A university robotics group tests path finding and body levelling on rough ground. It needs a small four-wheeled research rover whose wheels hang on moving legs, so that the body can rise, duck under obstacles and stay level on a slope. It carries instruments, looks for a free path ahead and turns on the spot in narrow test lanes. Students run and repair it on dry floors, gravel and grass, at 5 to 35 °C, never in rain.

The group has 11.1 V, 3 Ah lithium packs of 106 × 35 × 28 mm with XT30 plugs, and a charger for them. The rover must also take its single-board computer, 65 × 30 mm with holes at 58 × 23 mm.

Ten rovers are wanted a year. The maker is a small prototype company with machining, sheet-metal and printing equipment. It also has the usual outside suppliers for castings, mouldings, electronics, finishing and catalogue parts.

| Need | Target or limit |
|---|---|
| Payload | 1 kg |
| Mass without payload | 4.2 kg at most |
| Length, any posture | 550 mm at most |
| Width, any posture | 320 mm at most |
| Height when ducked | 280 mm at most |
| Change of body height | 80 mm at least |
| Body kept level across a side slope | 15° at least |
| Speed on level ground | 0.4 m/s at least |
| Turning | on the spot |
| Field searched ahead | 150° at least |
| Driving time per pack | 30 min at least |
| Pack change | without tools |
| Parts and outside work | €1,200 a rover at most |

## Design

**What the ground does to the rover**

I allow 3.80 kg for the rover. With 1 kg of payload it weighs 47 N. The head makes it nose-heavy, so I count about 13.6 N on each front wheel and 9.9 N on each rear one.

Turning on the spot drags the tyres sideways. At a grip of 0.8 that is 38 N in all: 11 N at each front tyre and 8 N at each rear. This side load, more than the weight, sizes the legs and pivots.

**Skid steering, because of the width**

Steered wheels would scrub less. But a 95 × 34 mm tyre turned 45° about its centre, 124 mm from the middle, reaches 170 mm. That makes the rover 339 mm wide against a limit of 320. Moving the wheels 10 mm inward on each side would leave only 2 mm between the left and right motors. Four more servos would also eat into the cost. I drive left and right wheels at different speeds, and the width stays 282 mm.

**Legs that a small servo can hold**

A servo directly on the leg's pivot is the simplest layout. With the front leg raised, though, the axle is 161 mm ahead of the pivot, and an equal share of the weight asks 11.7 N × 0.161 m = 1.9 N m, held continuously. Affordable standard-size servos are not rated for that.

So each servo turns a 31 mm crank, and a 47 mm strut joins it to the leg. Through 180° of servo the front leg turns only 55°. At its steepest the front wheel moves about 50 mm per radian, so the servo holds at most 13.6 × 0.050 = 0.68 N m. The front wheels travel 99.9 mm and the rear wheels 91.3 mm.

I choose a steel-geared servo of 1 N m rated and 3.1 N m peak. A 1.1 N m type in the same case would be pushed back in a skid turn, which I estimate at 1.2 N m.

Standing tall, a stalled front servo acts on the strut at an arm of 23.6 mm and puts 131 N into it. The strut runs 9.5 mm outboard of the crank's mid-plane, which twists the crank with 1.2 N m. A printed crank would creep, so it is 4 mm aluminium.

**One leg for four corners**

The legs are 12 × 5 mm bars with two strut holes, at 65 mm for the front and 120 mm for the rear. Across the flat, a skid turn bends a front leg with about 2.7 N m at the pivot. Beside the 8 mm bore 4 mm of width remains, and the stress there is 160 MPa before the bush helps. The 5052-H32 plate yields at 193 MPa. A 4 mm bar would see 250 MPa. Turns reverse this load, and the alloy's fatigue strength is only about 117 MPa, so before release I must show the leg's life or widen it at the bore.

The legs are milled, because the bore takes a pressed bush.

**Pivots that resist tilting**

A front pivot takes 11 N × 222 mm plus 13.6 N × 25 mm, or 2.8 N m across its axis. A bronze bush 13.2 mm long runs on a stainless journal of 5.95 mm, which sees 135 MPa.

Thin sheet alone should not hold that pin. On each side a bent 3 mm channel, the link joint, carries both legs, and every pin screws into a 10 mm rod behind it. At the front the rod spans the channel, so the moment becomes a pair of 54 N forces in its two flanges, 52 mm apart. At the rear one rod runs right across the rover.

**A chassis of two flat sides**

Two laser-cut 2 mm sides stand 66 mm apart over their outer faces. Twelve turned cross posts and a bent deck join them. Eight of the posts tie left and right servo brackets together, so the struts' moment does not bend the thin sides. The brackets are 4 mm sheet, and I estimate 130 MPa at their notch with 131 N in the strut.

**Wheels and drive**

Standing tall, the wheelbase is 220 mm and the track 248 mm. A turn on the spot needs at most 38 × 0.11 / 0.124 = 34 N of drive, which is 0.40 N m a wheel. A 37 mm gearmotor gives 0.6 N m rated, and its bridge limits it to 0.8. At 590°/s the tyre covers 0.49 m/s.

The motor sits at the wheel, which saves a belt through the leg. A 3 mm plate hangs it from the leg. Its slot accepts the off-centre shaft in both the front and the rear position. A brass 12 mm hexagon drives a printed rim with a bought crawler tyre.

**Looking ahead**

A fixed row would need five or more sonars of about 30° each. I swing one sonar and one infrared ranger through 180° with a micro servo. The swept box weighs an estimated 64 g, with its centre about 57 mm out. On a 15° slope that asks 0.01 N m of a servo rated at 0.06. A second pair is fixed in the nose.

**Processes for ten a year**

No tool for moulding or casting pays back at this volume and price. Sheet pieces, flat or bent, are laser-cut. Where holes lie close to a bend they are drilled afterwards. Head housings and rims are printed in ABS, and the tail case in clear PETG. Where head and tail slide in between the chassis sides, they get 0.2 mm of play at each face. Servos, motors, tyres, ball ends and sensors come from catalogues.

**Power and leads**

Five stalled servos draw 4 × 2.1 + 0.7 = 9.1 A, so the 6 V regulator is a 10 A type. A 15 A fuse sits on the controller board, beside the pack's socket. Each servo has its own switch and resettable fuse.

Crank and strut can catch a student's finger with 131 N or more, and the main switch sits low between the sides, hard to hit in a hurry. So a red latching stop button stands on the yellow saddle, between the two pillars, which take the push. Payload must leave it free. The motors can draw 4.6 A and the stalled servos, through a regulator of about 90 % efficiency, 9.1 × 6 / (0.9 × 11.1) = 5.5 A. Those 10 A are too much for so small a contact, so the button only feeds the coil of a 20 A relay on the controller board. Pressing it, or a broken lead, cuts the supply of all motors and servos. When the button is released, the controller keeps them off until it gets a new start command.

Each motor harness is tied to a cross post and to the motor, with a free loop between for the whole stroke.

The pack lies in a padded tray under the deck, held by one strap. Open the strap, and tray and pack come down, forward past the rear pivots' rod, and out. Charging happens outside, so there is no inlet.

**Assembly and service**

The deck is fitted out first and screwed to the left side with the posts. Brackets and link joint follow, then the right side, the rear rod and the pins. Head and tail go on next, then each corner: servo, crank, leg with motor and strut, wheel. The saddle with the stop button, the clear cover and the pack come last. The button's lead is long enough to be plugged in while the saddle is held above the board.

Tapped plates behind the servo tabs take the tab screws, so no spanner has to reach in there. The hub's set screws need the wheel off.

**Check against the brief**

- Payload 1 kg: met on four wheels with the load near the middle, 0.68 N m against 1 rated. A turn on the spot asks an estimated 1.2 N m of a front servo, and standing on two diagonal wheels about 0.9 N m, once the leg's and wheel's own weight is left out. The turn exceeds the rating, and how long the servo's heat allows it is still to be worked out.
- Mass: 3.80 kg, estimated; to be weighed.
- Length: met. It is 446 mm standing, not counting the slack cable loop at the tail, and 493 mm ducked with the sensor box swinging.
- Width: met, 282 mm.
- Ducked height: met, about 246 mm.
- Height change: met, 91 mm at the rear, which is the lesser end.
- Side slope: met by geometry, 91.3 mm over the 248 mm track, or 20°. Grip is to be tested.
- Speed: met, 0.49 m/s lightly loaded. At 9.9 V, where the rover stops, 10 N of drive still remain at 0.4 m/s.
- Turning on the spot: to be tested. The torque suffices, since a front tyre slips at 11 N, or 0.52 N m. When ducked the wheelbase grows to 386 mm, the tyres scrub much more, and the rover may have to rise first.
- Search field: met, 180°.
- Driving time: to be tested. Half an hour from 33 Wh allows 66 W, and the motors at their current limit take 4 × 1.14 A × 11.1 V = 51 W. Whether the other 15 W cover servos and electronics must be worked out.
- Pack change without tools: met.
- The group's pack and computer: both fit. The computer stands on four posts at 58 × 23 mm in the tail case.
- Cost: not costed; the parts list must be priced before release. Catalogue drives, one leg for all corners and no moulds serve it.
- 5 to 35 °C: not shown. I have yet to calculate how hot motors, servos and regulator get at 35 °C.

Weak spots that stay open:

- The rover can lift a rear wheel but not a front one, because its mass lies forward. The group must say whether that will do.
- A front servo working against its wheel's peak torque needs an estimated 2.4 N m, and is switched off after 2 s. The bridge's limit must come down to suit.
- At one end of travel crank and strut come within about 3° of a line: at the front when ducked, at the rear when fully raised. A rear leg jammed there could load the strut with 3.1 N m / 1.23 mm = 2,500 N, and a front leg with 1,700 N, before the cut-out acts at 2 s. The servos' travel must stop short of that.
- When ducked, the front harness loops hang close to the ground and may drag. A holder for them is still to be drawn.
- Screw heads on the leg pass less than 2 mm from the tyre, where grit can rub. Sunk heads must replace them.
- The motors have no shaft seals, and need felt washers against dust.
- Crank and strut can still catch a student's finger. The stop button cuts the servos, and then the body sinks. Its weight folds a front crank and strut from 130° to 3°, further onto the finger, so a guard, not in the model yet, must be added. How fast it sinks has to be tested before release.
- The stop button also ends the motors' electrical braking. Along a 15° slope the loaded rover pulls with 47 × sin 15° = 12 N, or 0.14 N m a wheel, and only the friction of the gears resists. Whether it rolls away has to be tested before release.
- Payload has no mount of its own and must use free holes in the chassis sides. A carrier must follow once the group has named its instruments.

design.py (build123d, millimetres) builds the pieces and their assembly, and ends with product, the parts list, where each made piece names the folder of its shop programs. Its other words: bodies: what moves as one, the first standing still; joins: how the copies of a body hold; joints: a tree, each at 0 in the pose drawn; loops: pins that close a linkage; rolls: how it runs on the floor; cables: drawn only; order: each copy with the way it comes from, and how far; show: about six seconds of the product at work; along: threaded on before the wire is fixed; carries: the load of its use; yearly: how many are made in a year; spec: the ratings, loads, sizes and flows of such a product; drives: what moves each axis; tools: tool points with their payload. Part 1 of 3:

FILE: design.py
"""Wheel-legged research rover: four driven wheels on four legs, each leg set by a servo through a crank and a strut.

The nose points to -x and the rover's left is -y. Heights on the chassis (h) count from its datum."""
import math

from build123d import *


# ---------------------------------------------------------------- fasteners
M3_CLEAR, M3_CLOSE, M3_CORE, M3_SINK = 3.4, 3.1, 2.5, 6.8
CLINCH_HOLE = 4.2  # self-clinching nuts and standoffs, M3
INSERT_HOLE, INSERT_LENGTH = 4, 5  # heat-set inserts, M3
TINY_PILOT = 1.3  # tapping screws 1.7
SMALL_PILOT, PETG_PILOT, SMALL_CLEAR = 1.7, 1.9, 2.5  # tapping screws ST2.2
LARGE_PILOT = 2.3  # tapping screws ST2.9
PRINT_PLAY, LEAD_IN = 0.2, 0.8  # at each face where printed or bent pieces slide together

# ---------------------------------------------------------------- suspension
DATUM = 200  # chassis datum above the floor, legs extended
FRONT_PIVOT, REAR_PIVOT = (-40, 22), (0, -37)
FRONT_SERVO, REAR_SERVO = (-101, 23), (112, -18)  # output shafts
CRANK, STRUT = 31, 47
# With these lengths the front wheels drop 40.3 and 99.9 mm and the rear wheels 39.7 and 91.3 mm at 90 and 180 degrees of the servos.
STRUT_HOLES = (65, 120)  # along the leg: front legs use the first, rear legs the second
CRANK_ZERO = (2, 4)  # front, rear: the crank's lean from upright, away from the body's middle, at servo angle 0
SERVO_TRAVEL = 180
LEG_WIDTH, LEG_HEEL, LEG_LENGTH = 12, 6, 194
LEG_THICK = 5  # for 11 N sideways at the tyre in a skid turn
PLATE_HOLES = (166, 188)  # along the leg, for the motor plate
PLATE_THICK, PLATE_RADIUS = 3, 20.5
GEARBOX_AT = (177.5, 29.5)  # along the leg, and toward its underside
SHAFT_CLOCK = (120, 0)  # front, rear: the way the off-centre shaft points, from the leg's direction
# Each pivot takes 2.8 N m across its axis in a skid turn: 16 MPa at the bush's ends, 135 MPa in the pin, 80 MPa under its collar.
BUSH_OUTER, BUSH_BORE, BUSH_FLANGE, BUSH_BOSS = 8, 6, 11, 8  # the boss lengthens the bearing inboard of the leg
BUSH_PRESS, PIVOT_PLAY, PIVOT_FLOAT = 0.04, 0.05, 0.1
BUSH_SEAT = LEG_THICK + 0.2  # it stands proud of the leg, so that two turned lengths set the float
PIN_HEX, PIN_COLLAR, PIN_TAP_DEPTH = 10, 3, 7
PIN_THREAD, PIN_PITCH, PIN_SHANK, PIN_PILOT, PIN_HOLE = 5, 0.8, 11, 2, 5.1  # M5, with a plain pilot under the collar
PIN_JOURNAL = BUSH_BOSS + BUSH_SEAT + PIVOT_FLOAT
BRACE_D, BRACE_THREAD = 10, 10  # every pivot pin screws into a brace, which lies end-on behind it
LARGE_WASHER_D, LARGE_WASHER = 9, 0.8  # ISO 7093, M3
BALL_D, BALL_WIDTH, EYE_REACH, EYE_THREAD = 5.8, 9, 15, 8  # M3 ball link
NUT_HEIGHT = 2.4
BARREL_D, BARREL_SKIRT, BARREL_BORE = 8, 8, 6
BARREL_SIGHT, BARREL_SIGHT_AT = 2, 16.5  # a sight hole, through which the ball end's shank shows when it is home
BARREL_LENGTH = STRUT - 2 * EYE_REACH - NUT_HEIGHT + BARREL_SKIRT
ROD_LENGTH = 30

# Standard servo, 40.3 x 20 x 36.6, spline 25T; heights count from the underside of its tabs
SERVO_LENGTH, SERVO_WIDTH, SERVO_BASE, SERVO_TOP = 40.3, 20, 26.6, 10
SERVO_SPAN, SERVO_TAB, SERVO_OFFSET = 53.6, 2.5, 10
SERVO_HOLES = (49, 10)
SPLINE_D, SPLINE_TOP = 5.9, 16.3
HORN_HUB, HORN_WIDTH, HORN_REACH, HORN_THICK, HORN_HOLE, HORN_FACE = 12, 7, 26, 3, 22, 18.5
# A stalled front servo puts 131 N on the strut, which twists the crank with 1.2 N m: the extension is aluminium, as a print would creep and crack.
EXTENSION_HUB, EXTENSION_WIDTH = 15, 10
EXTENSION_THICK, SPACER_D = 4, 8

# ---------------------------------------------------------------- wheels
TYRE_D, TYRE_WIDTH, LUGS = 95, 34, 30
RIM_SEAT, RIM_LIP, RIM_WIDTH = 48, 53, 32  # 1.9 inch bead seat
FOAM_BORE = 46.5  # stretched onto the rim
RIM_FLOOR, RIM_WEB = 3, 3  # from the wheel's middle to the floor of its hexagon
RIM_SLOTS, RIM_SLOT_RADIUS, RIM_SLOT_ARC, RIM_SLOT_WIDTH = 4, 19, 34, 3
HUB_HEX, HUB_LENGTH, HUB_SCREWS = 12, 23.5, (4.5, 10)  # 12 mm wheel hexagon; both set screws bear on the shaft's flat
GEARBOX_D, GEARBOX_LENGTH, CAN_LENGTH = 37, 24, 50  # 37 mm gearmotor face: six M3 on 31, shaft 7 off centre
GEARBOX_CIRCLE, SHAFT_OFFSET, BOSS_D, SHAFT_D, SHAFT_LENGTH, SHAFT_FLAT = 31, 7, 12, 6, 21, 2.5
CAN_D, MOTOR_PLUG = 35.8, (-17, 0, -82)
HARNESS_D, TIE_AT, TIE_CLOCK, TIE_THICK = 3.5, -60, 134, 1  # the harness is tied to the motor's can, so many degrees from the shaft's side

# ---------------------------------------------------------------- levels across the rover, from its middle
SIDE_IN, SIDE_THICK = 31, 2
SIDE_OUT = SIDE_IN + SIDE_THICK
FIT_HALF = SIDE_IN - PRINT_PLAY  # of what is pushed in between the sides
TAB_Y, LEG_Y, WHEEL_Y = 64.5, 99, 124
BUSH_Y = LEG_Y - BUSH_BOSS
JOINT_Y = BUSH_Y - PIN_COLLAR
GEARBOX_Y = LEG_Y - PLATE_THICK
STRUT_Y = LEG_Y - BALL_WIDTH / 2
HORN_Y = TAB_Y + HORN_FACE
SPACER_LENGTH = LEG_Y - BALL_WIDTH - HORN_Y - EXTENSION_THICK
HUB_Y = WHEEL_Y + RIM_FLOOR - HUB_LENGTH
HUB_BORE_DEPTH = GEARBOX_Y + SHAFT_LENGTH - HUB_Y  # the floor of the bore stops on the shaft's tip

# ---------------------------------------------------------------- chassis; outlines are (x, h, corner radius)
SIDE_OUTLINE = [(-174, 101, 2), (-174, 79, 4), (-139, 45, 6), (-139, 18, 5), (-128, 11, 6), (-8, 11, 20), (80, -15, 3), (84, -29, 3),
                (123, -29, 3), (127, 14, 20), (127, 58, 3), (28, 94, 20), (-105, 94, 8), (-116, 101, 8)]
SIDE_WINDOWS = [
    [(-158, 76, 1), (-146, 64, 1.5), (-131, 64, 1.5), (-131, 76, 1.5)],
    [(-120, 84, 1.5), (-120, 70, 1.5), (-68, 70, 1.5), (-68, 84, 1.5)],
    [(-56, 83, 1.5), (-56, 63, 1.5), (22, 63, 1.5), (22, 83, 1.5)],
    [(41, 79, 1), (41, 64, 1.5), (82, 64, 1)],
    [(-126, 50, 2), (-126, 40, 2), (-89, 40, 2), (-89, 50, 2)],
    [(-38, 50, 2), (-38, 38, 2), (-22, 38, 2), (-22, 50, 2)],
    [(-9, 50, 2), (-9, 38, 2), (36, 38, 2), (36, 50, 2)],
    [(49, 49, 2), (49, 4, 3), (98, -10, 2), (84, 49, 2)],
    [(100, 44, 1.5), (105, 15, 3), (115, 11, 1.5), (115, 44, 1.5)],
]
SPARE_HOLES = [(-130, 81), (-125, 66), (-133, 49), (-143, 57), (-133, 25), (-25, 88.5), (-5, 88.5), (38, 83), (26.5, 68), (36, 68), (54, 79.5),
               (53, 55.5), (114, 55.5), (96, 49), (94, 38), (96, 25), (60, -4.5)]
POSTS, POST_D, POST_THREAD = [(-130, 95), (-134, 40), (109, 5)], 6, 8
POST_END, BRACE_END = (3, 0.5, POST_THREAD), (PIN_THREAD, PIN_PITCH, BRACE_THREAD)  # tapped ends: size, pitch, depth
JOINT_SCREWS = [(x, 19.5) for x in (-32, -12, 12, 32)]
JOINT_POST = (-FRONT_PIVOT[0], FRONT_PIVOT[1])  # a cross post ties the link joints together; its screws are driven through the empty rear ears
BRACE_HEAD_HOLE = 6.5  # in the chassis side, for the head of the ear brace's screw
DECK_SCREW_H = 55.5
DECK_SCREWS = [(x, DECK_SCREW_H) for x in (-25, 14, 104)]
COVER_SCREWS = [(16, 88.5), (84, 68)]

JOINT_THICK, JOINT_RADIUS = 3, 4
JOINT_TOP, JOINT_HALF, JOINT_FOOT = 34, 47, 14
JOINT_FLAT = JOINT_TOP - JOINT_THICK - JOINT_RADIUS
JOINT_EDGE = [(JOINT_HALF, JOINT_FLAT, 0), (JOINT_HALF, 7.5, 5.5), (30.5, 24.5, 1)]
JOINT_APEX = (0, -50, 5)
JOINT_PIVOTS = [FRONT_PIVOT, REAR_PIVOT, JOINT_POST]  # the rear ear stays empty
JOINT_HOLES = [*JOINT_SCREWS, FRONT_PIVOT, JOINT_POST]  # in the short flange
EAR_BRACE_LENGTH = JOINT_Y - SIDE_OUT - 2 * JOINT_THICK
JOINT_WINDOW = [(-20, 23.5, 1.25), (0, -26, 1.25), (20, 23.5, 1.25)]

BRACKET_HALF, BRACKET_TOP, BRACKET_DROP, BRACKET_GAP = 30, 17, 11, 41.2
BRACKET_THICK, BRACKET_RADIUS, BRACKET_RELIEF = 4, 5, 3  # 95 MPa across the ears and 130 at the notch, with a stalled servo's 131 N in the strut
BRACKET_HOLES = [(x, h) for x in (-10, 10) for h in (-6, 4)]  # four cross posts join left and right bracket, and keep the struts' moment off the chassis sides
NUT_PLATE, NUT_PLATE_THICK = (7, 16), 3

PAN_THICK = 1.5  # deck and battery tray
DECK_H, DECK_FLANGE, DECK_FRONT, DECK_FLANGE_END, DECK_REAR, DECK_TONGUE = 47, 14, -126, 110, 125, 26
DECK_SLOT_X, DECK_SLOT, DECK_SLOT_RADIUS = 96, (14, 44), 5  # for the switch's and the rear leads
XT30, XT30_SHELL, XT30_NOSE, XT30_GRIP = (5.2, 10.2), 9.5, 5.8, 6.6  # the battery's socket, under the controller board
XT30_PITCH, XT30_HOLE, XT30_WINDOW = 5, 1.8, (12, 7)  # it looks down through the deck
SWITCH_X, SWITCH_HOLE = 114, (12.9, 19.2)  # snap-in rocker, 19 x 13 cut-out
# The battery is charged outside the rover, on its own 3S charger. Its strap is opened, it comes down out of the belly in its tray, and it is unplugged: no tool is needed.
BATTERY, PAD_THICK, STRAP_WIDTH, STRAP_THICK = (106, 35, 28), 2, 20, 1.5
TRAY_PLAY = 1  # to the cross posts that stop the tray at both ends
TRAY_HALF = BATTERY[1] / 2 + PAD_THICK + PAN_THICK
TRAY_LENGTH = BATTERY[0] + 2 * (PAD_THICK + PAN_THICK)
TRAY_FLANGE, TRAY_LIP, TRAY_LIP_WIDTH, TRAY_LIP_REACH = 21, 20, 28, 5
LIP_PAD, LIP_PAD_X = (24, 16), 35  # foam strips keep the battery's soft pouch off all four lips
VOLTS = 11.1
BATTERY_X = JOINT_POST[0] - POST_D / 2 - TRAY_PLAY - TRAY_LENGTH / 2
BATTERY_H = DECK_H - PAD_THICK - BATTERY[2]
TRAY_H = BATTERY_H - PAD_THICK - PAN_THICK
BOARD, BOARD_THICK, BOARD_RADIUS, BOARD_X, STANDOFF = (148, 52), 1.6, 2, -48, 8
BOARD_HOLES = [(x, y) for x in (-70, 0, 70) for y in (-22, 22)]
BOARD_TOP = DECK_H + STANDOFF + BOARD_THICK
# Sockets on the controller board
SOCKETS = {"front left motor": (-68, -9.3), "front right motor": (-68, 9.3), "rear left motor": (68, -9.3), "rear right motor": (68, 9.3),
           "front left servo": (-58, -21), "front right servo": (-58, 21), "rear left servo": (58, -21), "rear right servo": (58, 21),
           "head": (-38, -19), "sweep servo": (-44, 19), "compass": (-30, 19), "tail": (12, -19),
           "battery": (48, -22), "switch": (29, -19), "regulator": (38, 19), "stop": (-22, 12)}
REGULATOR, REGULATOR_X, REGULATOR_PITCH, REGULATOR_EAR = (44, 36, 26), 55, 44, 2

ROOF_H = 108
SADDLE_THICK, SADDLE_FRONT, SADDLE_REAR, SADDLE_FOOT, SADDLE_PLAY = 1.5, -89, -35, 42, 0.3
PILLAR, PILLAR_HEX, PILLAR_THREAD = 50, 5.5, 6  # two of them hold the board's middle down and carry the saddle
PILLARS = [(BOARD_X + x, y) for x, y in BOARD_HOLES if x == 0]
SADDLE_H = BOARD_TOP + PILLAR + SADDLE_THICK
STOP_AT, STOP_D, STOP_PITCH, STOP_HOLE, STOP_NUT = (BOARD_X, 0), 16, 1, 16.2, 3  # the stop button stands between the pillars, which take the push
STOP_HEAD, STOP_HEIGHT, STOP_BUSH, STOP_DEPTH = 28, 23, 12, 27
COVER_THICK, COVER_RADIUS, COVER_FRONT, COVER_REAR = 2, 3, -2, 105
COVER_EDGE = [(COVER_FRONT, 83, 3), (26, 83, 10), (86, 61, 6), (COVER_REAR, 70, 6)]

# ---------------------------------------------------------------- head: u and w count from the sweep axis and the chassis's top
HEAD_AT = (-183, 101)
WALL, HEAD_HALF = 2, 27
HEAD_FIT = HEAD_HALF - WALL - PRINT_PLAY  # half the width of the cheeks and of the tower's lid
HEAD_SCREWS = [(17, -20), (34, -20)]
BLOCK_FRONT, BLOCK_REAR, BLOCK_DEPTH = 5, 41, 25
STEP_TOP, TOWER_FRONT, TOWER_REAR, TOWER_TOP = 14, 25, 50, 43
TOWER_SCREW = (36, 28)
CHEEK_IN = 19
NOSE_FRONT, NOSE_TOP, NOSE_BROW, CHIN_FRONT, CHIN_REAR, CHIN_BOTTOM = -13, 6, -20, -9, 17, -65
NOSE_SCREWS = [(1, -6), (2.5, -33), (2.5, -48)]
NOSE_SONAR_W, NOSE_INFRARED_W = -7, -56.3
NOSE_BOARD, NOSE_BOARD_W = (53, 34), -56
NOSE_BOARD_HOLES = [(-22, 11), (22, 11)]
# Sockets on the nose board
NOSE_SOCKETS = {"swept sonar": (-10, 11), "swept infrared": (10, 11), "nose sonar": (-13, 1), "nose infrared": (13, 1), "controller": (0, -10)}
MICRO_SEAT = 18  # micro servo, 22.5 x 12, holes 28 apart; heights count from the underside of its tabs
MICRO_LENGTH, MICRO_WIDTH, MICRO_BASE, MICRO_TAB, MICRO_OFFSET, MICRO_PITCH = 22.5, 12, 16, 2.5, 5.25, 28
MICRO_SPLINE_D, MICRO_SPLINE_TOP, MICRO_HORN_FACE, MICRO_HORN_HOLE = 4.8, 14, 15.5, -14
MICRO_SCREWS = [MICRO_OFFSET - MICRO_PITCH / 2, MICRO_OFFSET + MICRO_PITCH / 2]
MICRO_PLUG_WAY = 11  # wide enough for the servo's three-pin plug
SWEEP = 90
ARM_THICK, ARM_NECK, ARM_HALF, ARM_FOOT = 2, 6, 17, -21
ARM_TOP = MICRO_SEAT + MICRO_HORN_FACE + ARM_THICK
ARM_SCREWS = [(-9.5, -15), (9.5, -15)]  # their bosses stand between the sonar's chips
BOX_FRONT, BOX_REAR, BOX_HALF, BOX_TOP, BOX_BOTTOM = -69, -46, 34, 2, -52
BOX_RIB, BOX_TONGUE_TOP = 6, 30  # a ribbed tongue of the lid rises before the arm, and guards the box's leads
BOX_SCREWS = [(y, w) for y in (-30, 30) for w in (BOX_BOTTOM + 4, BOX_TOP - 4)]
BOX_SONAR_W, BOX_INFRARED_W = -12, -42.5
SONAR, SONAR_HOLES, SONAR_CAN, SONAR_PITCH, SONAR_HEIGHT = (45, 20, 1.6), (41, 16.5), 16, 26, 12  # HC-SR04
SONAR_CRYSTAL, SONAR_CHIPS, SONAR_LEAD = (11, 4.5, 3.5), (40, 12, 1.8), 3  # before and behind its board
SONAR_RELIEF = (14, 19.6)  # a window in the nose for the crystal and the lead's solder tails
INFRARED_PITCH, INFRARED_DEPTH, INFRARED_EAR, INFRARED_LENS = 37, 13.5, 1.5, (29.5, 8.4)  # GP2Y0A21
COMPASS_AT, COMPASS_PITCH, COMPASS_BOSS = (37.5, 12.5), 12, 5

# ---------------------------------------------------------------- tail: u and w count from the case's front and bottom
TAIL_AT, TAIL_LENGTH, TAIL_HALF, TAIL_HEIGHT = (127, 12), 40, 36, 33
TAIL_SCREWS = [(-4.5, 8), (-4.5, 16)]
TAIL_BOSS = (5.2, 8.6)
TAIL_LID_SCREWS = [(TAIL_BOSS[0] / 2, y) for y in (-30, 30)]
TAIL_CABLE_HOLE = (9, 14)
COMPUTER_U, COMPUTER_W, COMPUTER_THICK, COMPUTER_HOLES = 20.6, 6, 1.4, (23, 58)  # Raspberry Pi Zero hole pattern
COMPUTER = (30, 65)
COMPUTER_PORTS = [(-20.1, 11.2, 0.7), (8.9, 8, 1.8), (21.5, 8, 1.8)]  # mini-HDMI and two micro-USB: y, width, and how far each overhangs the board
PORT_WINDOWS, PORT_WINDOW_W = [(-29.5, -10.5), (3, 27.5)], (4.5, 13.5)  # for their plugs
CARD_U, CARD_SLOT, CARD_SLOT_W = -1.9, 14, (6.5, 10)  # the microSD card goes in through the near wall
JACK_AT, JACK_D, JACK_PITCH, JACK_NUT = (32, 17), 6.35, 0.706, 2  # SMA, 1/4-36
ANTENNA_HEIGHT = 87

BASE = (Align.CENTER, Align.CENTER, Align.MIN)
HUNG = (Align.CENTER, Align.CENTER, Align.MAX)
SIDES = (-1, 1)


# ================================================================ sketches
def outline(corners, plane=Plane.XY):
    """A closed outline through (u, v, corner radius) or (u, v)."""
    with BuildSketch() as sketch:
        Polygon(*[corner[:2] for corner in corners], align=None)
        for u, v, *radius in corners:
            if any(radius):
                fillet(sketch.vertices().sort_by_distance((u, v, 0))[0], radius[0])
    face = sketch.face()
    return plane * (face if face.normal_at().Z > 0 else -face)


def bent_section(corners, thick, radius, plane):
    """The section of a sheet whose outside runs anticlockwise through right-angled corners."""
    points = [Vector(*corner) for corner in corners]
    inward = [(b - a).normalized().rotate(Axis.Z, 90) * thick for a, b in zip(points, points[1:])]
    shifts = [inward[0], *(a + b for a, b in zip(inward, inward[1:])), inward[-1]]
    inside = [point + shift for point, shift in zip(points, shifts)]
    with BuildSketch() as sketch:
        with BuildLine():
            FilletPolyline(*points, radius=radius + thick)
            FilletPolyline(*inside, radius=radius)
            Line(points[0], inside[0])
            Line(points[-1], inside[-1])
        make_face()
    return plane * sketch.face()


def span(xs, ys, zs):
    """A block between two values on each axis."""
    return Solid.make_box(*(abs(b - a) for a, b in (xs, ys, zs)), Plane((min(xs), min(ys), min(zs))))


def across(y):
    """The plane at y on which sketches are drawn as (x, z); it extrudes toward -y."""
    return Plane.XZ.offset(-y)


def shifted(points, origin):
    return [(x + origin[0], h + origin[1]) for x, h in points]


def bracket_x(servo):
    return servo[0] - math.copysign(SERVO_OFFSET, servo[0])


BRACKET_SCREWS = [hole for servo in (FRONT_SERVO, REAR_SERVO) for hole in shifted(BRACKET_HOLES, (bracket_x(servo), servo[1]))]
END_SCREWS = shifted(HEAD_SCREWS, HEAD_AT) + shifted(TAIL_SCREWS, TAIL_AT)


# ================================================================ chassis
def make_chassis_side():
    with BuildPart() as side:
        extrude(outline(SIDE_OUTLINE), SIDE_THICK)
        for window in SIDE_WINDOWS:
            extrude(outline(window), SIDE_THICK, mode=Mode.SUBTRACT)
        with Locations(*POSTS, JOINT_POST, *BRACKET_SCREWS, *DECK_SCREWS, *END_SCREWS, *SPARE_HOLES):
            Hole(M3_CLEAR / 2)
        with Locations(*JOINT_SCREWS, *COVER_SCREWS):
            Hole(CLINCH_HOLE / 2)
        with Locations(FRONT_PIVOT):
            Hole(BRACE_HEAD_HOLE / 2)
    return side.part


def tapped_rod(d, half, *ends):
    """Its upper and its lower end are each tapped to (size, pitch, depth)."""
    with BuildPart() as rod:
        Cylinder(d / 2, 2 * half)
        chamfer(rod.edges().filter_by(GeomType.CIRCLE), 0.3)
        for plane, (size, pitch, depth) in zip((Plane.XY, Plane.YX), ends):
            with Locations(plane.offset(half)):
                Hole(size / 2, depth)
                Hole((size - pitch) / 2, depth + size - 1)
    return rod.part


def make_cross_post():
    return tapped_rod(POST_D, SIDE_IN, POST_END, POST_END)


def make_apex_brace():
    """The rear pivot pins screw into its ends, so that it takes the legs' side moment off the link joints' thin arms."""
    return tapped_rod(BRACE_D, JOINT_Y - JOINT_THICK, BRACE_END, BRACE_END)


def make_ear_brace():
    """It spans the link joint's channel behind a front pivot pin, and takes the leg's side moment off the ear as a pair of forces in the planes of both flanges."""
    return tapped_rod(BRACE_D, EAR_BRACE_LENGTH / 2, BRACE_END, POST_END)


def pan_section(x, half, flange):
    return bent_section([(-half, flange), (-half, 0), (half, 0), (half, flange)], PAN_THICK, PAN_THICK, Plane.YZ.offset(x))


def make_deck():
    with BuildPart() as deck:
        extrude(pan_section(DECK_FRONT, SIDE_IN, DECK_FLANGE), DECK_REAR - DECK_FRONT, dir=(1, 0, 0))
        edge = [(DECK_FRONT, -SIDE_OUT, 0), (DECK_FLANGE_END, -SIDE_OUT, 0), (DECK_FLANGE_END, -DECK_TONGUE, 1.5), (DECK_REAR, -DECK_TONGUE, 3)]
        extrude(outline([*edge, *[(x, -y, r) for x, y, r in reversed(edge)]]), DECK_FLANGE + 1, both=True, mode=Mode.INTERSECT)
        fillet(deck.edges().filter_by(Axis.Y).group_by(Axis.Z)[-1], 2)
        with BuildSketch():
            with Locations(*shifted(BOARD_HOLES, (BOARD_X, 0)), *[(REGULATOR_X, way * REGULATOR_PITCH / 2) for way in SIDES]):
                Circle(CLINCH_HOLE / 2)
            with Locations((DECK_SLOT_X, 0)):
                RectangleRounded(*DECK_SLOT, DECK_SLOT_RADIUS)
            with Locations((SWITCH_X, 0)):
                Rectangle(*SWITCH_HOLE)
            with Locations(*shifted([SOCKETS["battery"]], (BOARD_X, 0))):
                RectangleRounded(*XT30_WINDOW, 1)
            with Locations(*[(BATTERY_X, way * (TRAY_HALF + STRAP_THICK)) for way in SIDES]):
                SlotCenterToCenter(STRAP_WIDTH, 2 * STRAP_THICK + 0.4)
        extrude(amount=PAN_THICK, mode=Mode.SUBTRACT)
        with BuildSketch(Plane.XZ):
            with Locations(*shifted(DECK_SCREWS, (0, -DECK_H))):
                Circle(CLINCH_HOLE / 2)
        extrude(amount=SIDE_IN, both=True, mode=Mode.SUBTRACT)
    return deck.part


def make_battery_tray():
    """It guards the battery's underside, and the strap draws both up against the deck."""
    half = TRAY_LENGTH / 2
    with BuildPart() as tray:
        lips = [(-half, TRAY_LIP), (-half, 0), (half, 0), (half, TRAY_LIP)]
        extrude(bent_section(lips, PAN_THICK, PAN_THICK, across(TRAY_LIP_WIDTH / 2)), TRAY_LIP_WIDTH, dir=(0, -1, 0))
        fillet(tray.edges().filter_by(Axis.X).group_by(Axis.Z)[-1], 2)
        extrude(pan_section(0, TRAY_HALF, TRAY_FLANGE), half - TRAY_LIP_REACH, both=True)
        fillet(tray.edges().filter_by(Axis.Y).group_by(Axis.Z)[-1], 2)
    return tray.part


def make_battery_pad():
    with BuildPart() as pad:
        with BuildSketch():
            RectangleRounded(BATTERY[0] - 6, BATTERY[1] - 3, 3)
        extrude(amount=PAD_THICK)
    return pad.part


def make_lip_pad():
    with BuildPart() as pad:
        with BuildSketch():
            RectangleRounded(*LIP_PAD, 1)
        extrude(amount=PAD_THICK)
    return pad.part


def make_link_joint():
    """A channel: its short flange lies on the chassis, its triangular flange carries both legs. It fits either side."""
    reach = JOINT_Y - SIDE_OUT
    with BuildPart() as joint:
        corners = [(0, JOINT_FOOT), (0, JOINT_TOP), (-reach, JOINT_TOP), (-reach, JOINT_FLAT - 1)]
        extrude(bent_section(corners, JOINT_THICK, JOINT_RADIUS, Plane.YZ), JOINT_HALF, both=True)
        fillet(joint.edges().filter_by(Axis.Y).group_by(Axis.Z)[0], 2)
        flange = across(JOINT_THICK - reach)
        extrude(outline([*JOINT_EDGE, JOINT_APEX, *[(-x, h, r) for x, h, r in reversed(JOINT_EDGE)]], flange), JOINT_THICK)
        extrude(outline(JOINT_WINDOW, flange), JOINT_THICK, mode=Mode.SUBTRACT)
        with BuildSketch(flange):
            with Locations(*JOINT_PIVOTS):
                Circle(PIN_HOLE / 2)
        extrude(amount=JOINT_THICK, mode=Mode.SUBTRACT)
        with BuildSketch(Plane.XZ):
            with Locations(*JOINT_HOLES):
                Circle(M3_CLEAR / 2)
        extrude(amount=JOINT_THICK, mode=Mode.SUBTRACT)
    return joint.part


def make_servo_bracket():
    """A back flange for the chassis, a roof, and two ears for the servo's tabs."""
    reach = TAB_Y - SIDE_OUT
    with BuildPart() as bracket:
        corners = [(0, -BRACKET_DROP), (0, BRACKET_TOP), (-reach, BRACKET_TOP), (-reach, -BRACKET_DROP)]
        extrude(bent_section(corners, BRACKET_THICK, BRACKET_RADIUS, Plane.YZ), BRACKET_HALF, both=True)
        with BuildSketch():
            with Locations((0, -reach)):
                RectangleRounded(BRACKET_GAP, 2 * (BRACKET_THICK + BRACKET_RADIUS + BRACKET_RELIEF), BRACKET_RELIEF)
        extrude(amount=BRACKET_TOP, both=True, mode=Mode.SUBTRACT)
        fillet(bracket.edges().filter_by(Axis.Y).group_by(Axis.Z)[0], 3)
        with BuildSketch(across(BRACKET_THICK - reach)):
            with GridLocations(*SERVO_HOLES, 2, 2):
                Circle(M3_CLEAR / 2)
        extrude(amount=BRACKET_THICK, mode=Mode.SUBTRACT)
        with Locations(*[facing((x, -BRACKET_THICK, h), (0, -1, 0)) for x, h in BRACKET_HOLES]):
            CounterSinkHole(M3_CLEAR / 2, M3_SINK / 2, BRACKET_THICK, 90)
    return bracket.part


def make_nut_plate():
    """It takes both screws of one servo tab, so that a servo is changed with a screwdriver alone."""
    with BuildPart() as plate:
        with BuildSketch():
            RectangleRounded(*NUT_PLATE, 2)
        extrude(amount=NUT_PLATE_THICK)
        with GridLocations(0, SERVO_HOLES[1], 1, 2):
            Hole(3 / 2)
    return plate.part


def roof_section(x, half, drop, thick, radius):
    return bent_section([(half, -drop), (half, 0), (-half, 0), (-half, -drop)], thick, radius, Plane.YZ.offset(x))


def make_saddle():
    """Two screws in its roof hold it on the pillars; its flanks lie loose over the chassis."""
    half = SIDE_OUT + SADDLE_PLAY + SADDLE_THICK
    with BuildPart() as saddle:
        extrude(roof_section(SADDLE_FRONT, half, SADDLE_H - SADDLE_FOOT, SADDLE_THICK, 2), SADDLE_REAR - SADDLE_FRONT, dir=(1, 0, 0))
        fillet(saddle.edges().filter_by(Axis.Y).group_by(Axis.Z)[0], 4)
        with Locations(*PILLARS):
            Hole(M3_CLEAR / 2, SADDLE_THICK)
        with Locations(STOP_AT):
            Hole(STOP_HOLE / 2, SADDLE_THICK)
    return saddle.part


def make_clear_cover():
    half = SIDE_OUT + COVER_THICK
    with BuildPart() as cover:
        extrude(roof_section(COVER_FRONT, half, ROOF_H - DECK_H, COVER_THICK, COVER_RADIUS), COVER_REAR - COVER_FRONT, dir=(1, 0, 0))
        seen = [(COVER_FRONT, 1), *[(x, h - ROOF_H, r) for x, h, r in COVER_EDGE], (COVER_REAR, 1)]
        extrude(outline(seen, Plane.XZ), half + 1, both=True, mode=Mode.INTERSECT)
        with BuildSketch(Plane.XZ):
            with Locations(*shifted(COVER_SCREWS, (0, -ROOF_H))):
                Circle(3.6 / 2)
        extrude(amount=half, both=True, mode=Mode.SUBTRACT)
    return cover.part


def make_controller_board():
    with BuildPart() as board:
        with BuildSketch():
            RectangleRounded(*BOARD, BOARD_RADIUS)
            with Locations(*BOARD_HOLES):
                Circle(3.2 / 2, mode=Mode.SUBTRACT)
            with Locations(SOCKETS["battery"]):
                with GridLocations(XT30_PITCH, 0, 2, 1):
                    Circle(XT30_HOLE / 2, mode=Mode.SUBTRACT)
        extrude(amount=BOARD_THICK)
    return board.part


# ================================================================ legs and wheels
def make_leg():
    """One flat bar for all four corners; the pivot is its origin."""
    with BuildPart() as leg:
        with BuildSketch():
            with Locations(((LEG_LENGTH - LEG_HEEL) / 2, 0)):
                RectangleRounded(LEG_LENGTH + LEG_HEEL, LEG_WIDTH, 1)
        extrude(amount=LEG_THICK)
        Hole(BUSH_OUTER / 2)
        with Locations(*[(x, 0) for x in STRUT_HOLES + PLATE_HOLES]):
            Hole(M3_CLOSE / 2)
        chamfer(leg.edges().filter_by(GeomType.CIRCLE).filter_by(lambda edge: edge.radius > M3_CLOSE).group_by(Axis.Z)[0], 0.3)
    return leg.part


def make_motor_plate():
    """Its origin is the gearbox's centre. The slot takes the shaft's boss in the front and in the rear clocking."""
    along, under = GEARBOX_AT
    bolts = [(x - along, -under) for x in PLATE_HOLES]
    with BuildPart() as plate:
        foot = -under - LEG_WIDTH / 2
        extrude(outline([(-PLATE_RADIUS, 0), (bolts[0][0] - 6, foot, 4), (bolts[1][0] + 6, foot, 4), (PLATE_RADIUS, 0)]), PLATE_THICK)
        Cylinder(PLATE_RADIUS, PLATE_THICK, arc_size=180, align=(Align.CENTER, Align.MIN, Align.MIN))
        ends = [Vector(SHAFT_OFFSET, 0).rotate(Axis.Z, angle) for angle in SHAFT_CLOCK]
        with BuildSketch():
            SlotCenterPoint((ends[0] + ends[1]) / 2, ends[0], BOSS_D + 0.4)
        extrude(amount=PLATE_THICK, mode=Mode.SUBTRACT)
        with PolarLocations(GEARBOX_CIRCLE / 2, 6, 30):
            Hole(3.2 / 2)
        with Locations(*bolts):
            Hole(3.2 / 2)
    return plate.part


def make_pivot_bush():
    bore, seat, top = BUSH_BORE / 2, (BUSH_OUTER + BUSH_PRESS) / 2, BUSH_BOSS + BUSH_SEAT
    with BuildPart() as bush:
        revolve(outline([(bore, 0), (BUSH_FLANGE / 2, 0), (BUSH_FLANGE / 2, BUSH_BOSS), (seat, BUSH_BOSS), (seat, top - 0.3), (seat - 0.3, top), (bore, top)], Plane.XZ), Axis.Z)
        chamfer(bush.edges().filter_by(GeomType.CIRCLE).group_by(Axis.Z)[0], 0.3)
    return bush.part


def make_pivot_pin():
    """Its hexagon collar is drawn against the link joint by its thread. The leg's bush runs on the journal, greased, between the collar and a washer."""
    run, shank, top = (BUSH_BORE - PIVOT_PLAY) / 2, PIN_THREAD / 2, PIN_COLLAR + PIN_JOURNAL
    with BuildPart() as pin:
        with BuildSketch():
            RegularPolygon(PIN_HEX / 2, 6, major_radius=False)
        extrude(amount=PIN_COLLAR)
        revolve(outline([(0, -PIN_SHANK), (shank - 0.6, -PIN_SHANK), (shank, 0.6 - PIN_SHANK), (shank, 0), (run, PIN_COLLAR), (run, top - 0.3), (run - 0.3, top), (0, top)], Plane.XZ), Axis.Z)
        with Locations((0, 0, top)):
            Hole(3 / 2, PIN_TAP_DEPTH)
            Hole(M3_CORE / 2, PIN_TAP_DEPTH + 2)
    return pin.part


def arm_shape(hub, width, length):
    with BuildSketch() as shape:
        Circle(hub / 2)
        with Locations((length / 2, 0)):
            SlotCenterToCenter(length, width)
    return shape.sketch


def make_horn_extension():
    """The crank: two screws in close holes locate it on the horn's face and clamp it there, and its tip carries the strut's ball."""
    with BuildPart() as extension:
        extrude(arm_shape(EXTENSION_HUB, EXTENSION_WIDTH, CRANK), EXTENSION_THICK)
        with Locations((0, 0), (HORN_HOLE, 0), (CRANK, 0)):
            Hole(M3_CLOSE / 2)
    return extension.part


def make_ball_spacer():
    """It lifts the strut clear of the extension's screw heads."""
    with BuildPart() as spacer:
        Cylinder(SPACER_D / 2, SPACER_LENGTH, align=BASE)
        chamfer(spacer.edges().filter_by(GeomType.CIRCLE), 0.2)
        Hole(M3_CLOSE / 2)
    return spacer.part


def make_strut_barrel():
    """It is screwed along the strut's rod and locks the lower ball end, whose shank its skirt covers."""
    with BuildPart() as barrel:
        Cylinder(BARREL_D / 2, BARREL_LENGTH, align=BASE)
        chamfer(barrel.edges().filter_by(GeomType.CIRCLE), 0.4)
        with Locations((0, 0, BARREL_LENGTH)):
            CounterBoreHole(3 / 2, BARREL_BORE / 2, BARREL_SKIRT)
        with Locations(facing((0, 0, BARREL_SIGHT_AT), (1, 0, 0))):
            Hole(BARREL_SIGHT / 2)
    return barrel.part


def make_hex_hub():
    with BuildPart() as hub:
        with BuildSketch():
            RegularPolygon(HUB_HEX / 2, 6, major_radius=False)
        extrude(amount=HUB_LENGTH)
        end = HUB_HEX / 2 - 0.3
        revolve(outline([(0, 0), (end, 0), (end + 2, 2), (end + 2, HUB_LENGTH - 2), (end, HUB_LENGTH), (0, HUB_LENGTH)], Plane.XZ), Axis.Z, mode=Mode.INTERSECT)
        with Locations(Plane.YX):
            CounterSinkHole(SHAFT_D / 2, SHAFT_D / 2 + 0.3, HUB_BORE_DEPTH, 90)
        Hole(4 / 2)
        with Locations(*[facing((0, HUB_HEX / 2, z), (0, 1, 0)) for z in HUB_SCREWS]):
            Hole(3 / 2, HUB_HEX / 2)
    return hub.part


def make_rim():
    seat, lip, half, face = RIM_SEAT / 2, RIM_LIP / 2, RIM_WIDTH / 2, RIM_FLOOR + RIM_WEB
    bead = [(seat, 9.5), (seat + 1.5, 9.5), (seat + 1.5, 11), (seat, 11), (seat, half - 1.5), (lip, half - 1.5), (lip, half)]
    dish = [(seat - 0.5, half), (22, 14.5, 2), (21.5, 12, 1), (19.5, 11.5, 1.2), (18.5, face + 0.5, 1.5), (14.5, face + 0.5, 1), (13, face + 2.5, 1), (6.5, face + 2.5), (5.5, face)]
    back = [(2.2, face), (2.2, -3), (9, -3), (9.5, RIM_FLOOR + 0.5, 1.5), (22, RIM_FLOOR + 0.5, 2), (22, -half)]
    with BuildPart() as rim:
        revolve(outline([*[(r, -z) for r, z in reversed(bead)], *bead, *dish, *back], Plane.XZ), Axis.Z)
        with BuildSketch(Plane.XY.offset(RIM_FLOOR)):
            RegularPolygon((HUB_HEX + PRINT_PLAY) / 2, 6, major_radius=False, rotation=30)
        extrude(amount=-half, mode=Mode.SUBTRACT)
        with BuildSketch(Plane.XY.offset(face + 2.5)):
            with PolarLocations(9.5, 6):
                RegularPolygon(1.5, 6)
        extrude(amount=1.5)
        with BuildSketch():
            with PolarLocations(0, RIM_SLOTS):
                SlotArc(Edge.make_circle(RIM_SLOT_RADIUS, start_angle=0, end_angle=RIM_SLOT_ARC), RIM_SLOT_WIDTH)
        extrude(amount=half, mode=Mode.SUBTRACT)
    return rim.part


# ================================================================ head
def make_head_frame():
    """A block between the chassis sides, the step that seats the sweep servo, the tower, and two cheeks that carry the nose."""
    inner = HEAD_HALF - WALL
    with BuildPart() as frame:
        seen = [(BLOCK_FRONT, -BLOCK_DEPTH), (BLOCK_REAR, -BLOCK_DEPTH), (BLOCK_REAR, 0), (TOWER_REAR, 0), (TOWER_REAR, TOWER_TOP),
                (TOWER_FRONT, TOWER_TOP), (TOWER_FRONT, STEP_TOP), (BLOCK_FRONT, STEP_TOP)]
        extrude(outline(seen, Plane.XZ), HEAD_HALF, both=True)
        lugs = [(BLOCK_FRONT + 5, FIT_HALF), (BLOCK_REAR - LEAD_IN, FIT_HALF), (BLOCK_REAR, FIT_HALF - LEAD_IN)]
        extrude(outline([*lugs, *[(u, -y) for u, y in reversed(lugs)]], Plane.XY.offset(-BLOCK_DEPTH)), 10)
        stop, chips = NOSE_FRONT + WALL + SONAR[2] + PRINT_PLAY, SONAR_CHIPS[1] / 2 + 0.5  # the cheeks hold the sonar's board by its corners
        notch = [(stop, chips), (stop + SONAR_CHIPS[2], chips), (stop + SONAR_CHIPS[2], -chips), (stop, -chips)]
        cheek = [(stop, 3.5), *shifted(notch, (0, NOSE_SONAR_W)), (stop, -17.5), (-2, -17.5), (-2, -52), (CHIN_REAR, -52), (CHIN_REAR, -BLOCK_DEPTH),
                 (BLOCK_FRONT, -BLOCK_DEPTH), (BLOCK_FRONT, 3.5)]
        for y in (HEAD_FIT, -CHEEK_IN):
            extrude(outline(cheek, across(y)), HEAD_FIT - CHEEK_IN)
        chamfer([edge for edge in frame.edges().filter_by(Axis.Z) if edge.center().X < 0 and abs(edge.center().Y) > CHEEK_IN + 1], LEAD_IN)
        pocket = MICRO_OFFSET + MICRO_LENGTH / 2 + 0.3
        add(span((pocket, TOWER_FRONT), (-5, 5), (STEP_TOP, MICRO_SEAT)))
        floor = MICRO_SEAT - MICRO_BASE - PRINT_PLAY
        add([span((BLOCK_FRONT, pocket), (-MICRO_WIDTH / 2 - 0.3, MICRO_WIDTH / 2 + 0.3), (floor, MICRO_SEAT)),  # servo
             span((pocket, TOWER_FRONT + WALL), (-MICRO_PLUG_WAY / 2, MICRO_PLUG_WAY / 2), (-WALL, 8)),  # its lead and plug, open to the block below
             span((TOWER_FRONT + WALL, TOWER_REAR - WALL), (-inner, inner), (WALL, TOWER_TOP)),  # tower
             span((BLOCK_FRONT + 4, BLOCK_REAR - WALL), (-CHEEK_IN, CHEEK_IN), (-BLOCK_DEPTH, -WALL)),  # block
             span((TOWER_FRONT + WALL, BLOCK_REAR - WALL), (-CHEEK_IN, CHEEK_IN), (-WALL, WALL)),
             span((BLOCK_REAR - WALL, BLOCK_REAR), (-CHEEK_IN, CHEEK_IN), (-BLOCK_DEPTH, -4)),  # leads to the controller
             span((TOWER_FRONT, TOWER_FRONT + WALL), (-6, 6), (TOWER_TOP - 9, TOWER_TOP))], mode=Mode.SUBTRACT)  # leads of the swept box
        with Locations((MICRO_SCREWS[1], 0, MICRO_SEAT)):
            Hole(SMALL_PILOT / 2, 8)
        with Locations(*[facing((u, way * FIT_HALF, w), (0, way, 0)) for u, w in HEAD_SCREWS for way in SIDES]):
            Hole(INSERT_HOLE / 2, INSERT_LENGTH + 1.5)
        with Locations(*[facing((u, way * HEAD_FIT, w), (0, way, 0)) for u, w in NOSE_SCREWS for way in SIDES]):
            Hole(SMALL_PILOT / 2, HEAD_FIT - CHEEK_IN)
        with Locations(*[facing((TOWER_SCREW[0], way * HEAD_HALF, TOWER_SCREW[1]), (0, way, 0)) for way in SIDES]):
            Hole(SMALL_CLEAR / 2, WALL)
        with Locations(*[facing((CHIN_REAR, y, NOSE_BOARD_W + w), (1, 0, 0)) for y, w in NOSE_BOARD_HOLES]):
            Hole(SMALL_PILOT / 2, 6.5)
    return frame.part


def make_tower_lid():
    inner, under = HEAD_FIT, TOWER_TOP - WALL
    length = (TOWER_FRONT + WALL + PRINT_PLAY, TOWER_REAR - WALL - PRINT_PLAY)
    bosses = [(COMPASS_AT[0] + way * COMPASS_PITCH / 2, COMPASS_AT[1] + 4, under - COMPASS_BOSS) for way in SIDES]
    with BuildPart() as lid:
        add(span(length, (-inner, inner), (under, TOWER_TOP)))
        for way in SIDES:
            add(span(length, (way * inner, way * (inner - 5)), (TOWER_SCREW[1] - 4, under)))
        chamfer(lid.edges().group_by(Axis.Z)[0], LEAD_IN)
        with Locations(*bosses):
            Cylinder(2.5, COMPASS_BOSS, align=BASE)
        with Locations(*[facing(boss, (0, 0, -1)) for boss in bosses]):
            Hole(SMALL_PILOT / 2, 5.6)
        with Locations(*[facing((TOWER_SCREW[0], way * inner, TOWER_SCREW[1]), (0, way, 0)) for way in SIDES]):
            Hole(SMALL_PILOT / 2, 5)
    return lid.part


def sensor_windows(front, sonar_w, infrared_w):
    with BuildSketch(Plane.YZ.offset(front)) as windows:
        with Locations((-SONAR_PITCH / 2, sonar_w), (SONAR_PITCH / 2, sonar_w)):
            Circle(SONAR_CAN / 2 + PRINT_PLAY)
        with Locations((0, infrared_w)):
            Rectangle(INFRARED_LENS[0] + 0.6, INFRARED_LENS[1] + 0.6)
    return windows.sketch


def infrared_bosses(front, w):
    return [facing((front + INFRARED_DEPTH - INFRARED_EAR, way * INFRARED_PITCH / 2, w), (1, 0, 0)) for way in SIDES]


def make_nose_housing():
    """A hood, open at the back: an infrared ranger looks out of its chin, and a sonar out of its brow whenever the sensor box is swung aside."""
    inner, under = HEAD_HALF - WALL, -BLOCK_DEPTH - PRINT_PLAY
    with BuildPart() as nose:
        seen = [(NOSE_FRONT, NOSE_TOP), (NOSE_FRONT, NOSE_BROW), (CHIN_FRONT, NOSE_BROW), (CHIN_FRONT, CHIN_BOTTOM), (CHIN_REAR, CHIN_BOTTOM),
                (CHIN_REAR, under), (BLOCK_FRONT, under), (BLOCK_FRONT, NOSE_TOP)]
        extrude(outline(seen, Plane.XZ), HEAD_HALF, both=True)
        add([span((NOSE_FRONT + WALL, CHIN_REAR), (-inner, inner), (NOSE_BROW + WALL, NOSE_TOP - WALL)),
             span((CHIN_FRONT + WALL, CHIN_REAR), (-inner, inner), (CHIN_BOTTOM + WALL, NOSE_BROW + WALL))], mode=Mode.SUBTRACT)
        pocket = MICRO_OFFSET - MICRO_LENGTH / 2 - 0.3
        add(span((pocket, BLOCK_FRONT), (-MICRO_WIDTH / 2 - 0.3, MICRO_WIDTH / 2 + 0.3), (0, NOSE_TOP)), mode=Mode.SUBTRACT)
        add(span((NOSE_FRONT, pocket), (-3.5, 3.5), (NOSE_TOP, MICRO_SEAT)))
        with Locations((MICRO_SCREWS[0], 0, MICRO_SEAT)):
            Hole(SMALL_PILOT / 2, 8)
        with Locations(*infrared_bosses(CHIN_FRONT, NOSE_INFRARED_W)):
            Cylinder(3.2, INFRARED_DEPTH - INFRARED_EAR - WALL, align=HUNG)
            Hole(LARGE_PILOT / 2, 9)
        extrude(sensor_windows(NOSE_FRONT, NOSE_SONAR_W, NOSE_INFRARED_W), CHIN_FRONT + WALL - NOSE_FRONT, mode=Mode.SUBTRACT)
        with Locations(facing((NOSE_FRONT, 0, NOSE_SONAR_W), (1, 0, 0))):
            Box(*SONAR_RELIEF, WALL, align=BASE, mode=Mode.SUBTRACT)
        with Locations(*[facing((u, way * HEAD_HALF, w), (0, way, 0)) for u, w in NOSE_SCREWS for way in SIDES]):
            Hole(SMALL_CLEAR / 2, WALL)
    return nose.part


def make_nose_board():
    with BuildPart() as board:
        with BuildSketch():
            RectangleRounded(*NOSE_BOARD, BOARD_RADIUS)
            with Locations(*NOSE_BOARD_HOLES):
                Circle(2.7 / 2, mode=Mode.SUBTRACT)
        extrude(amount=BOARD_THICK)
    return board.part


def make_sweep_arm():
    with BuildPart() as arm:
        corners = [(ARM_NECK, ARM_TOP), (BOX_REAR, ARM_TOP), (BOX_REAR, ARM_FOOT)]
        extrude(bent_section(corners, ARM_THICK, ARM_THICK, Plane.XZ), ARM_HALF, both=True)
        fillet(arm.edges().filter_by(Axis.X).group_by(Axis.Z)[0], 2)
        edge = [(BOX_REAR - 1, ARM_HALF, 0), (BOX_REAR + 14, ARM_HALF, 3), (BOX_REAR + 26, ARM_NECK, 5), (ARM_NECK, ARM_NECK, 5)]
        extrude(outline([*edge, *[(u, -y, r) for u, y, r in reversed(edge)]]), ARM_TOP + 1, both=True, mode=Mode.INTERSECT)
        with Locations((0, 0, ARM_TOP), (MICRO_HORN_HOLE, 0, ARM_TOP)):
            Hole(2.2 / 2, ARM_THICK)
        with Locations(*[facing((BOX_REAR + ARM_THICK, y, w), (1, 0, 0)) for y, w in ARM_SCREWS]):
            Hole(3.2 / 2, ARM_THICK)
    return arm.part


def sonar_posts():
    return [facing((BOX_FRONT + SONAR_HEIGHT, way * SONAR_HOLES[0] / 2, BOX_SONAR_W + up * SONAR_HOLES[1] / 2), (1, 0, 0)) for way in SIDES for up in SIDES]


def make_sensor_box():
    back = BOX_REAR - WALL
    with BuildPart() as box:
        add(span((BOX_FRONT, back), (-BOX_HALF, BOX_HALF), (BOX_BOTTOM, BOX_TOP)))
        add(span((BOX_FRONT + WALL, back), (WALL - BOX_HALF, BOX_HALF - WALL), (BOX_BOTTOM + WALL, BOX_TOP - WALL)), mode=Mode.SUBTRACT)
        with Locations(*[facing((back, y, w), (1, 0, 0)) for y, w in BOX_SCREWS]):
            Box(5.5, 5.5, back - BOX_FRONT - WALL, align=HUNG)
            Hole(SMALL_PILOT / 2, 6)
        with Locations(*sonar_posts()):
            Cylinder(2.4, SONAR_HEIGHT - WALL, align=HUNG)
            Hole(TINY_PILOT / 2, 6)
        with Locations(*infrared_bosses(BOX_FRONT, BOX_INFRARED_W)):
            Cylinder(3.2, INFRARED_DEPTH - INFRARED_EAR - WALL, align=HUNG)
            Hole(LARGE_PILOT / 2, 9)
        extrude(sensor_windows(BOX_FRONT, BOX_SONAR_W, BOX_INFRARED_W), WALL, mode=Mode.SUBTRACT)
        add(span((back - 5, back), (-9, 9), (BOX_TOP - WALL, BOX_TOP)), mode=Mode.SUBTRACT)  # leads
    return box.part


def make_sensor_box_lid():
    with BuildPart() as lid:
        add(span((BOX_REAR - WALL, BOX_REAR), (-BOX_HALF, BOX_HALF), (BOX_BOTTOM, BOX_TOP)))
        add(span((BOX_REAR - WALL, BOX_REAR), (-ARM_HALF, ARM_HALF), (BOX_TOP, BOX_TONGUE_TOP)))
        for way in SIDES:
            add(span((BOX_REAR - BOX_RIB, BOX_REAR), (way * ARM_HALF, way * (ARM_HALF - WALL)), (BOX_TOP + PRINT_PLAY, ARM_TOP)))
        with Locations(*[facing((BOX_REAR, y, w), (1, 0, 0)) for y, w in BOX_SCREWS]):
            Hole(SMALL_CLEAR / 2, WALL)
        with Locations(*[facing((BOX_REAR, y, w), (1, 0, 0)) for y, w in ARM_SCREWS]):
            Cylinder(3.2, 8, align=HUNG)
            Hole(LARGE_PILOT / 2, 8)
    return lid.part


# ================================================================ tail
def computer_holes():
    return [(COMPUTER_U + a * COMPUTER_HOLES[0] / 2, b * COMPUTER_HOLES[1] / 2) for a in SIDES for b in SIDES]

def make_tail_case():
    with BuildPart() as case:
        with BuildSketch():
            with Locations((TAIL_LENGTH / 2, 0)):
                RectangleRounded(TAIL_LENGTH, 2 * TAIL_HALF, 3)
        extrude(amount=TAIL_HEIGHT)
        with BuildSketch(Plane.XY.offset(WALL)):
            with Locations((TAIL_LENGTH / 2, 0)):
                RectangleRounded(TAIL_LENGTH - 2 * WALL, 2 * (TAIL_HALF - WALL), 1)
        extrude(amount=TAIL_HEIGHT, mode=Mode.SUBTRACT)
        for way in SIDES:
            lug = [(0, FIT_HALF), (LEAD_IN - 9, FIT_HALF), (-9, FIT_HALF - LEAD_IN), (-9, FIT_HALF - 9), (0, FIT_HALF - 9)]
            extrude(outline([(u, way * y) for u, y in lug]), TAIL_SCREWS[1][1] + 5)
        with Locations(*[(u, y, TAIL_HEIGHT) for u, y in TAIL_LID_SCREWS]):
            Box(*TAIL_BOSS, TAIL_HEIGHT - WALL, align=HUNG)
            Hole(PETG_PILOT / 2, 6)
        with Locations(*[(u, y, COMPUTER_W) for u, y in computer_holes()]):
            Cylinder(2.75, COMPUTER_W - WALL, align=HUNG)
            Hole(PETG_PILOT / 2, COMPUTER_W)
        with Locations(*[facing((u, way * FIT_HALF, w), (0, way, 0)) for u, w in TAIL_SCREWS for way in SIDES]):
            Hole(INSERT_HOLE / 2, INSERT_LENGTH + 1.5)
        with Locations(facing((JACK_AT[0], -TAIL_HALF, JACK_AT[1]), (0, -1, 0))):
            Hole(JACK_D / 2 + PRINT_PLAY, WALL)
        card = COMPUTER_U + CARD_U
        add([*[span((TAIL_LENGTH - WALL, TAIL_LENGTH), ys, PORT_WINDOW_W) for ys in PORT_WINDOWS],
             span((card - CARD_SLOT / 2, card + CARD_SLOT / 2), (-TAIL_HALF, WALL - TAIL_HALF), CARD_SLOT_W)], mode=Mode.SUBTRACT)
    return case.part


def make_tail_lid():
    with BuildPart() as lid:
        with BuildSketch():
            with Locations((TAIL_LENGTH / 2, 0)):
                RectangleRounded(TAIL_LENGTH, 2 * TAIL_HALF, 3)
            with Locations(*TAIL_LID_SCREWS):
                Circle(SMALL_CLEAR / 2, mode=Mode.SUBTRACT)
            with Locations(TAIL_CABLE_HOLE):
                SlotCenterToCenter(6, 6, rotation=90, mode=Mode.SUBTRACT)
            with Locations((TAIL_LENGTH / 2 + 6, 0)):
                with GridLocations(0, 6, 1, 7):
                    SlotOverall(14, 2, mode=Mode.SUBTRACT)  # vents
        extrude(amount=WALL)
        rear, half = TAIL_LENGTH - WALL - PRINT_PLAY, TAIL_HALF - WALL - PRINT_PLAY
        for way in SIDES:
            add(span((8, rear - 1), (way * half, way * (half - 1.6)), (-1.5, 0)))
        add(span((rear - 1.6, rear), (3 - half, half - 3), (-1.5, 0)))
    return lid.part


# ================================================================ bought units
def make_leg_servo():
    """Standard metal-geared servo; its origin is the output shaft at the underside of the tabs."""
    with BuildPart() as servo:
        with BuildSketch(Plane.XY.offset(-SERVO_BASE)):
            with Locations((SERVO_OFFSET, 0)):
                RectangleRounded(SERVO_LENGTH, SERVO_WIDTH, 1.5)
        extrude(amount=SERVO_BASE + SERVO_TOP)
        end = SERVO_OFFSET + SERVO_LENGTH / 2
        extrude(outline([(end - 4, SERVO_TOP), (end, SERVO_TOP), (end, SERVO_TAB + 2)], Plane.XZ), SERVO_WIDTH, both=True, mode=Mode.SUBTRACT)
        with BuildSketch(Plane.XY.offset(-3), Plane.XY.offset(3 - SERVO_BASE)):  # seams of the case
            with Locations((SERVO_OFFSET, 0)):
                Rectangle(SERVO_LENGTH + 1, SERVO_WIDTH + 1)
                RectangleRounded(SERVO_LENGTH - 0.6, SERVO_WIDTH - 0.6, 1.2, mode=Mode.SUBTRACT)
        extrude(amount=0.4, mode=Mode.SUBTRACT)
        with BuildSketch():
            with Locations((SERVO_OFFSET, 0)):
                RectangleRounded(SERVO_SPAN + 1, SERVO_WIDTH - 1, 2)
                with GridLocations(*SERVO_HOLES, 2, 2):
                    Circle(2, mode=Mode.SUBTRACT)
        extrude(amount=SERVO_TAB)
        half = SERVO_SPAN / 2
        rib = [(SERVO_OFFSET - half, SERVO_TAB), (SERVO_OFFSET + half, SERVO_TAB), (end - 1, SERVO_TAB + 2), (1 + end - SERVO_LENGTH, SERVO_TAB + 2)]
        extrude(outline(rib, Plane.XZ), 0.6, both=True)
        with Locations((0, 0, SERVO_TOP)):
            Cylinder(9, 1, align=BASE)
            Cylinder(6.5, 2.5, align=BASE)
        with Locations((10, 0, SERVO_TOP)):
            Cylinder(5, 1, align=BASE)
        add(span((end - SERVO_LENGTH - 3.5, 0), (-3.2, 3.2), (1.5 - SERVO_BASE, 5.5 - SERVO_BASE)))  # grommet
        with Locations((0, 0, SERVO_TOP + 2.5)):
            Hole(SPLINE_D / 2 + 0.03, 10)
    return servo.part


def make_servo_output(d, foot, top, thread, depth):
    with BuildPart() as output:
        with Locations((0, 0, top)):
            Cylinder(d / 2, top - foot, align=HUNG)
            Hole(thread / 2, depth)
    return output.part


def make_servo_horn():
    with BuildPart() as horn:
        extrude(arm_shape(HORN_HUB, HORN_WIDTH, HORN_REACH - HORN_WIDTH / 2), -HORN_THICK)
        Cylinder(HORN_HUB / 2 - 1, 5.5, align=HUNG)
        with Locations((0, 0, SPLINE_TOP - HORN_FACE)):
            Cylinder(SPLINE_D / 2, 5, align=HUNG, mode=Mode.SUBTRACT)
        Hole(3.2 / 2)
        with Locations((HORN_HOLE, 0)):
            Hole(3 / 2)
    return horn.part


def make_ball_end():
    with BuildPart() as end:
        revolve(outline([(3.5, 0), (3.5, 1.9), (7, 2.75), (EYE_REACH, 2.75), (EYE_REACH, 1.5), (EYE_REACH - EYE_THREAD, 1.5), (EYE_REACH - EYE_THREAD, 0)]), Axis.X)
        Cylinder(4.5, 4)
        Sphere(BALL_D / 2 + 0.02, mode=Mode.SUBTRACT)
        Hole(2.45)
    return end.part


def make_ball():
    with BuildPart() as ball:
        Sphere(BALL_D / 2)
        Cylinder(2.2, BALL_WIDTH)
        with Locations((0, 0, BALL_WIDTH / 2 - 0.6), (0, 0, 0.6 - BALL_WIDTH / 2)):
            Cylinder(2.8, 1.2)
        Hole(3.05 / 2)
    return ball.part


def make_gearmotor():
    """Spur gearbox, brushed motor and Hall encoder; its origin is the centre of the gearbox's face."""
    back = -GEARBOX_LENGTH - CAN_LENGTH
    with BuildPart() as motor:
        seen = [(0, 0), (GEARBOX_D / 2, 0, 0.6), (GEARBOX_D / 2, -GEARBOX_LENGTH), (CAN_D / 2, -GEARBOX_LENGTH), (CAN_D / 2, back + 3), (17.4, back + 3), (17.4, back),
                (6, back), (6, back - 4), (16.5, back - 4), (16.5, back - 5.6), (7, back - 5.6), (7, back - 11), (0, back - 11)]
        revolve(outline(seen, Plane.XZ), Axis.Z)
        add(span((MOTOR_PLUG[0], MOTOR_PLUG[0] + 7), (-7.5, 7.5), (back - 10.5, back - 5.6)))
        with PolarLocations(GEARBOX_CIRCLE / 2, 6, 30):
            Hole(3 / 2, 6)
        with Locations((SHAFT_OFFSET, 0)):
            Cylinder(BOSS_D / 2, 6, align=BASE)
            Hole(SHAFT_D / 2 + 0.02, 12)
    return motor.part


def make_motor_shaft():
    with BuildPart() as shaft:
        with Locations((0, 0, SHAFT_LENGTH)):
            Cylinder(SHAFT_D / 2 - 0.01, SHAFT_LENGTH + 11.9, align=HUNG)
        chamfer(shaft.edges().group_by(Axis.Z)[-1], 0.4)
        add(span((SHAFT_FLAT, SHAFT_D), (-SHAFT_D, SHAFT_D), (SHAFT_LENGTH - 12, SHAFT_LENGTH)), mode=Mode.SUBTRACT)
    return shaft.part
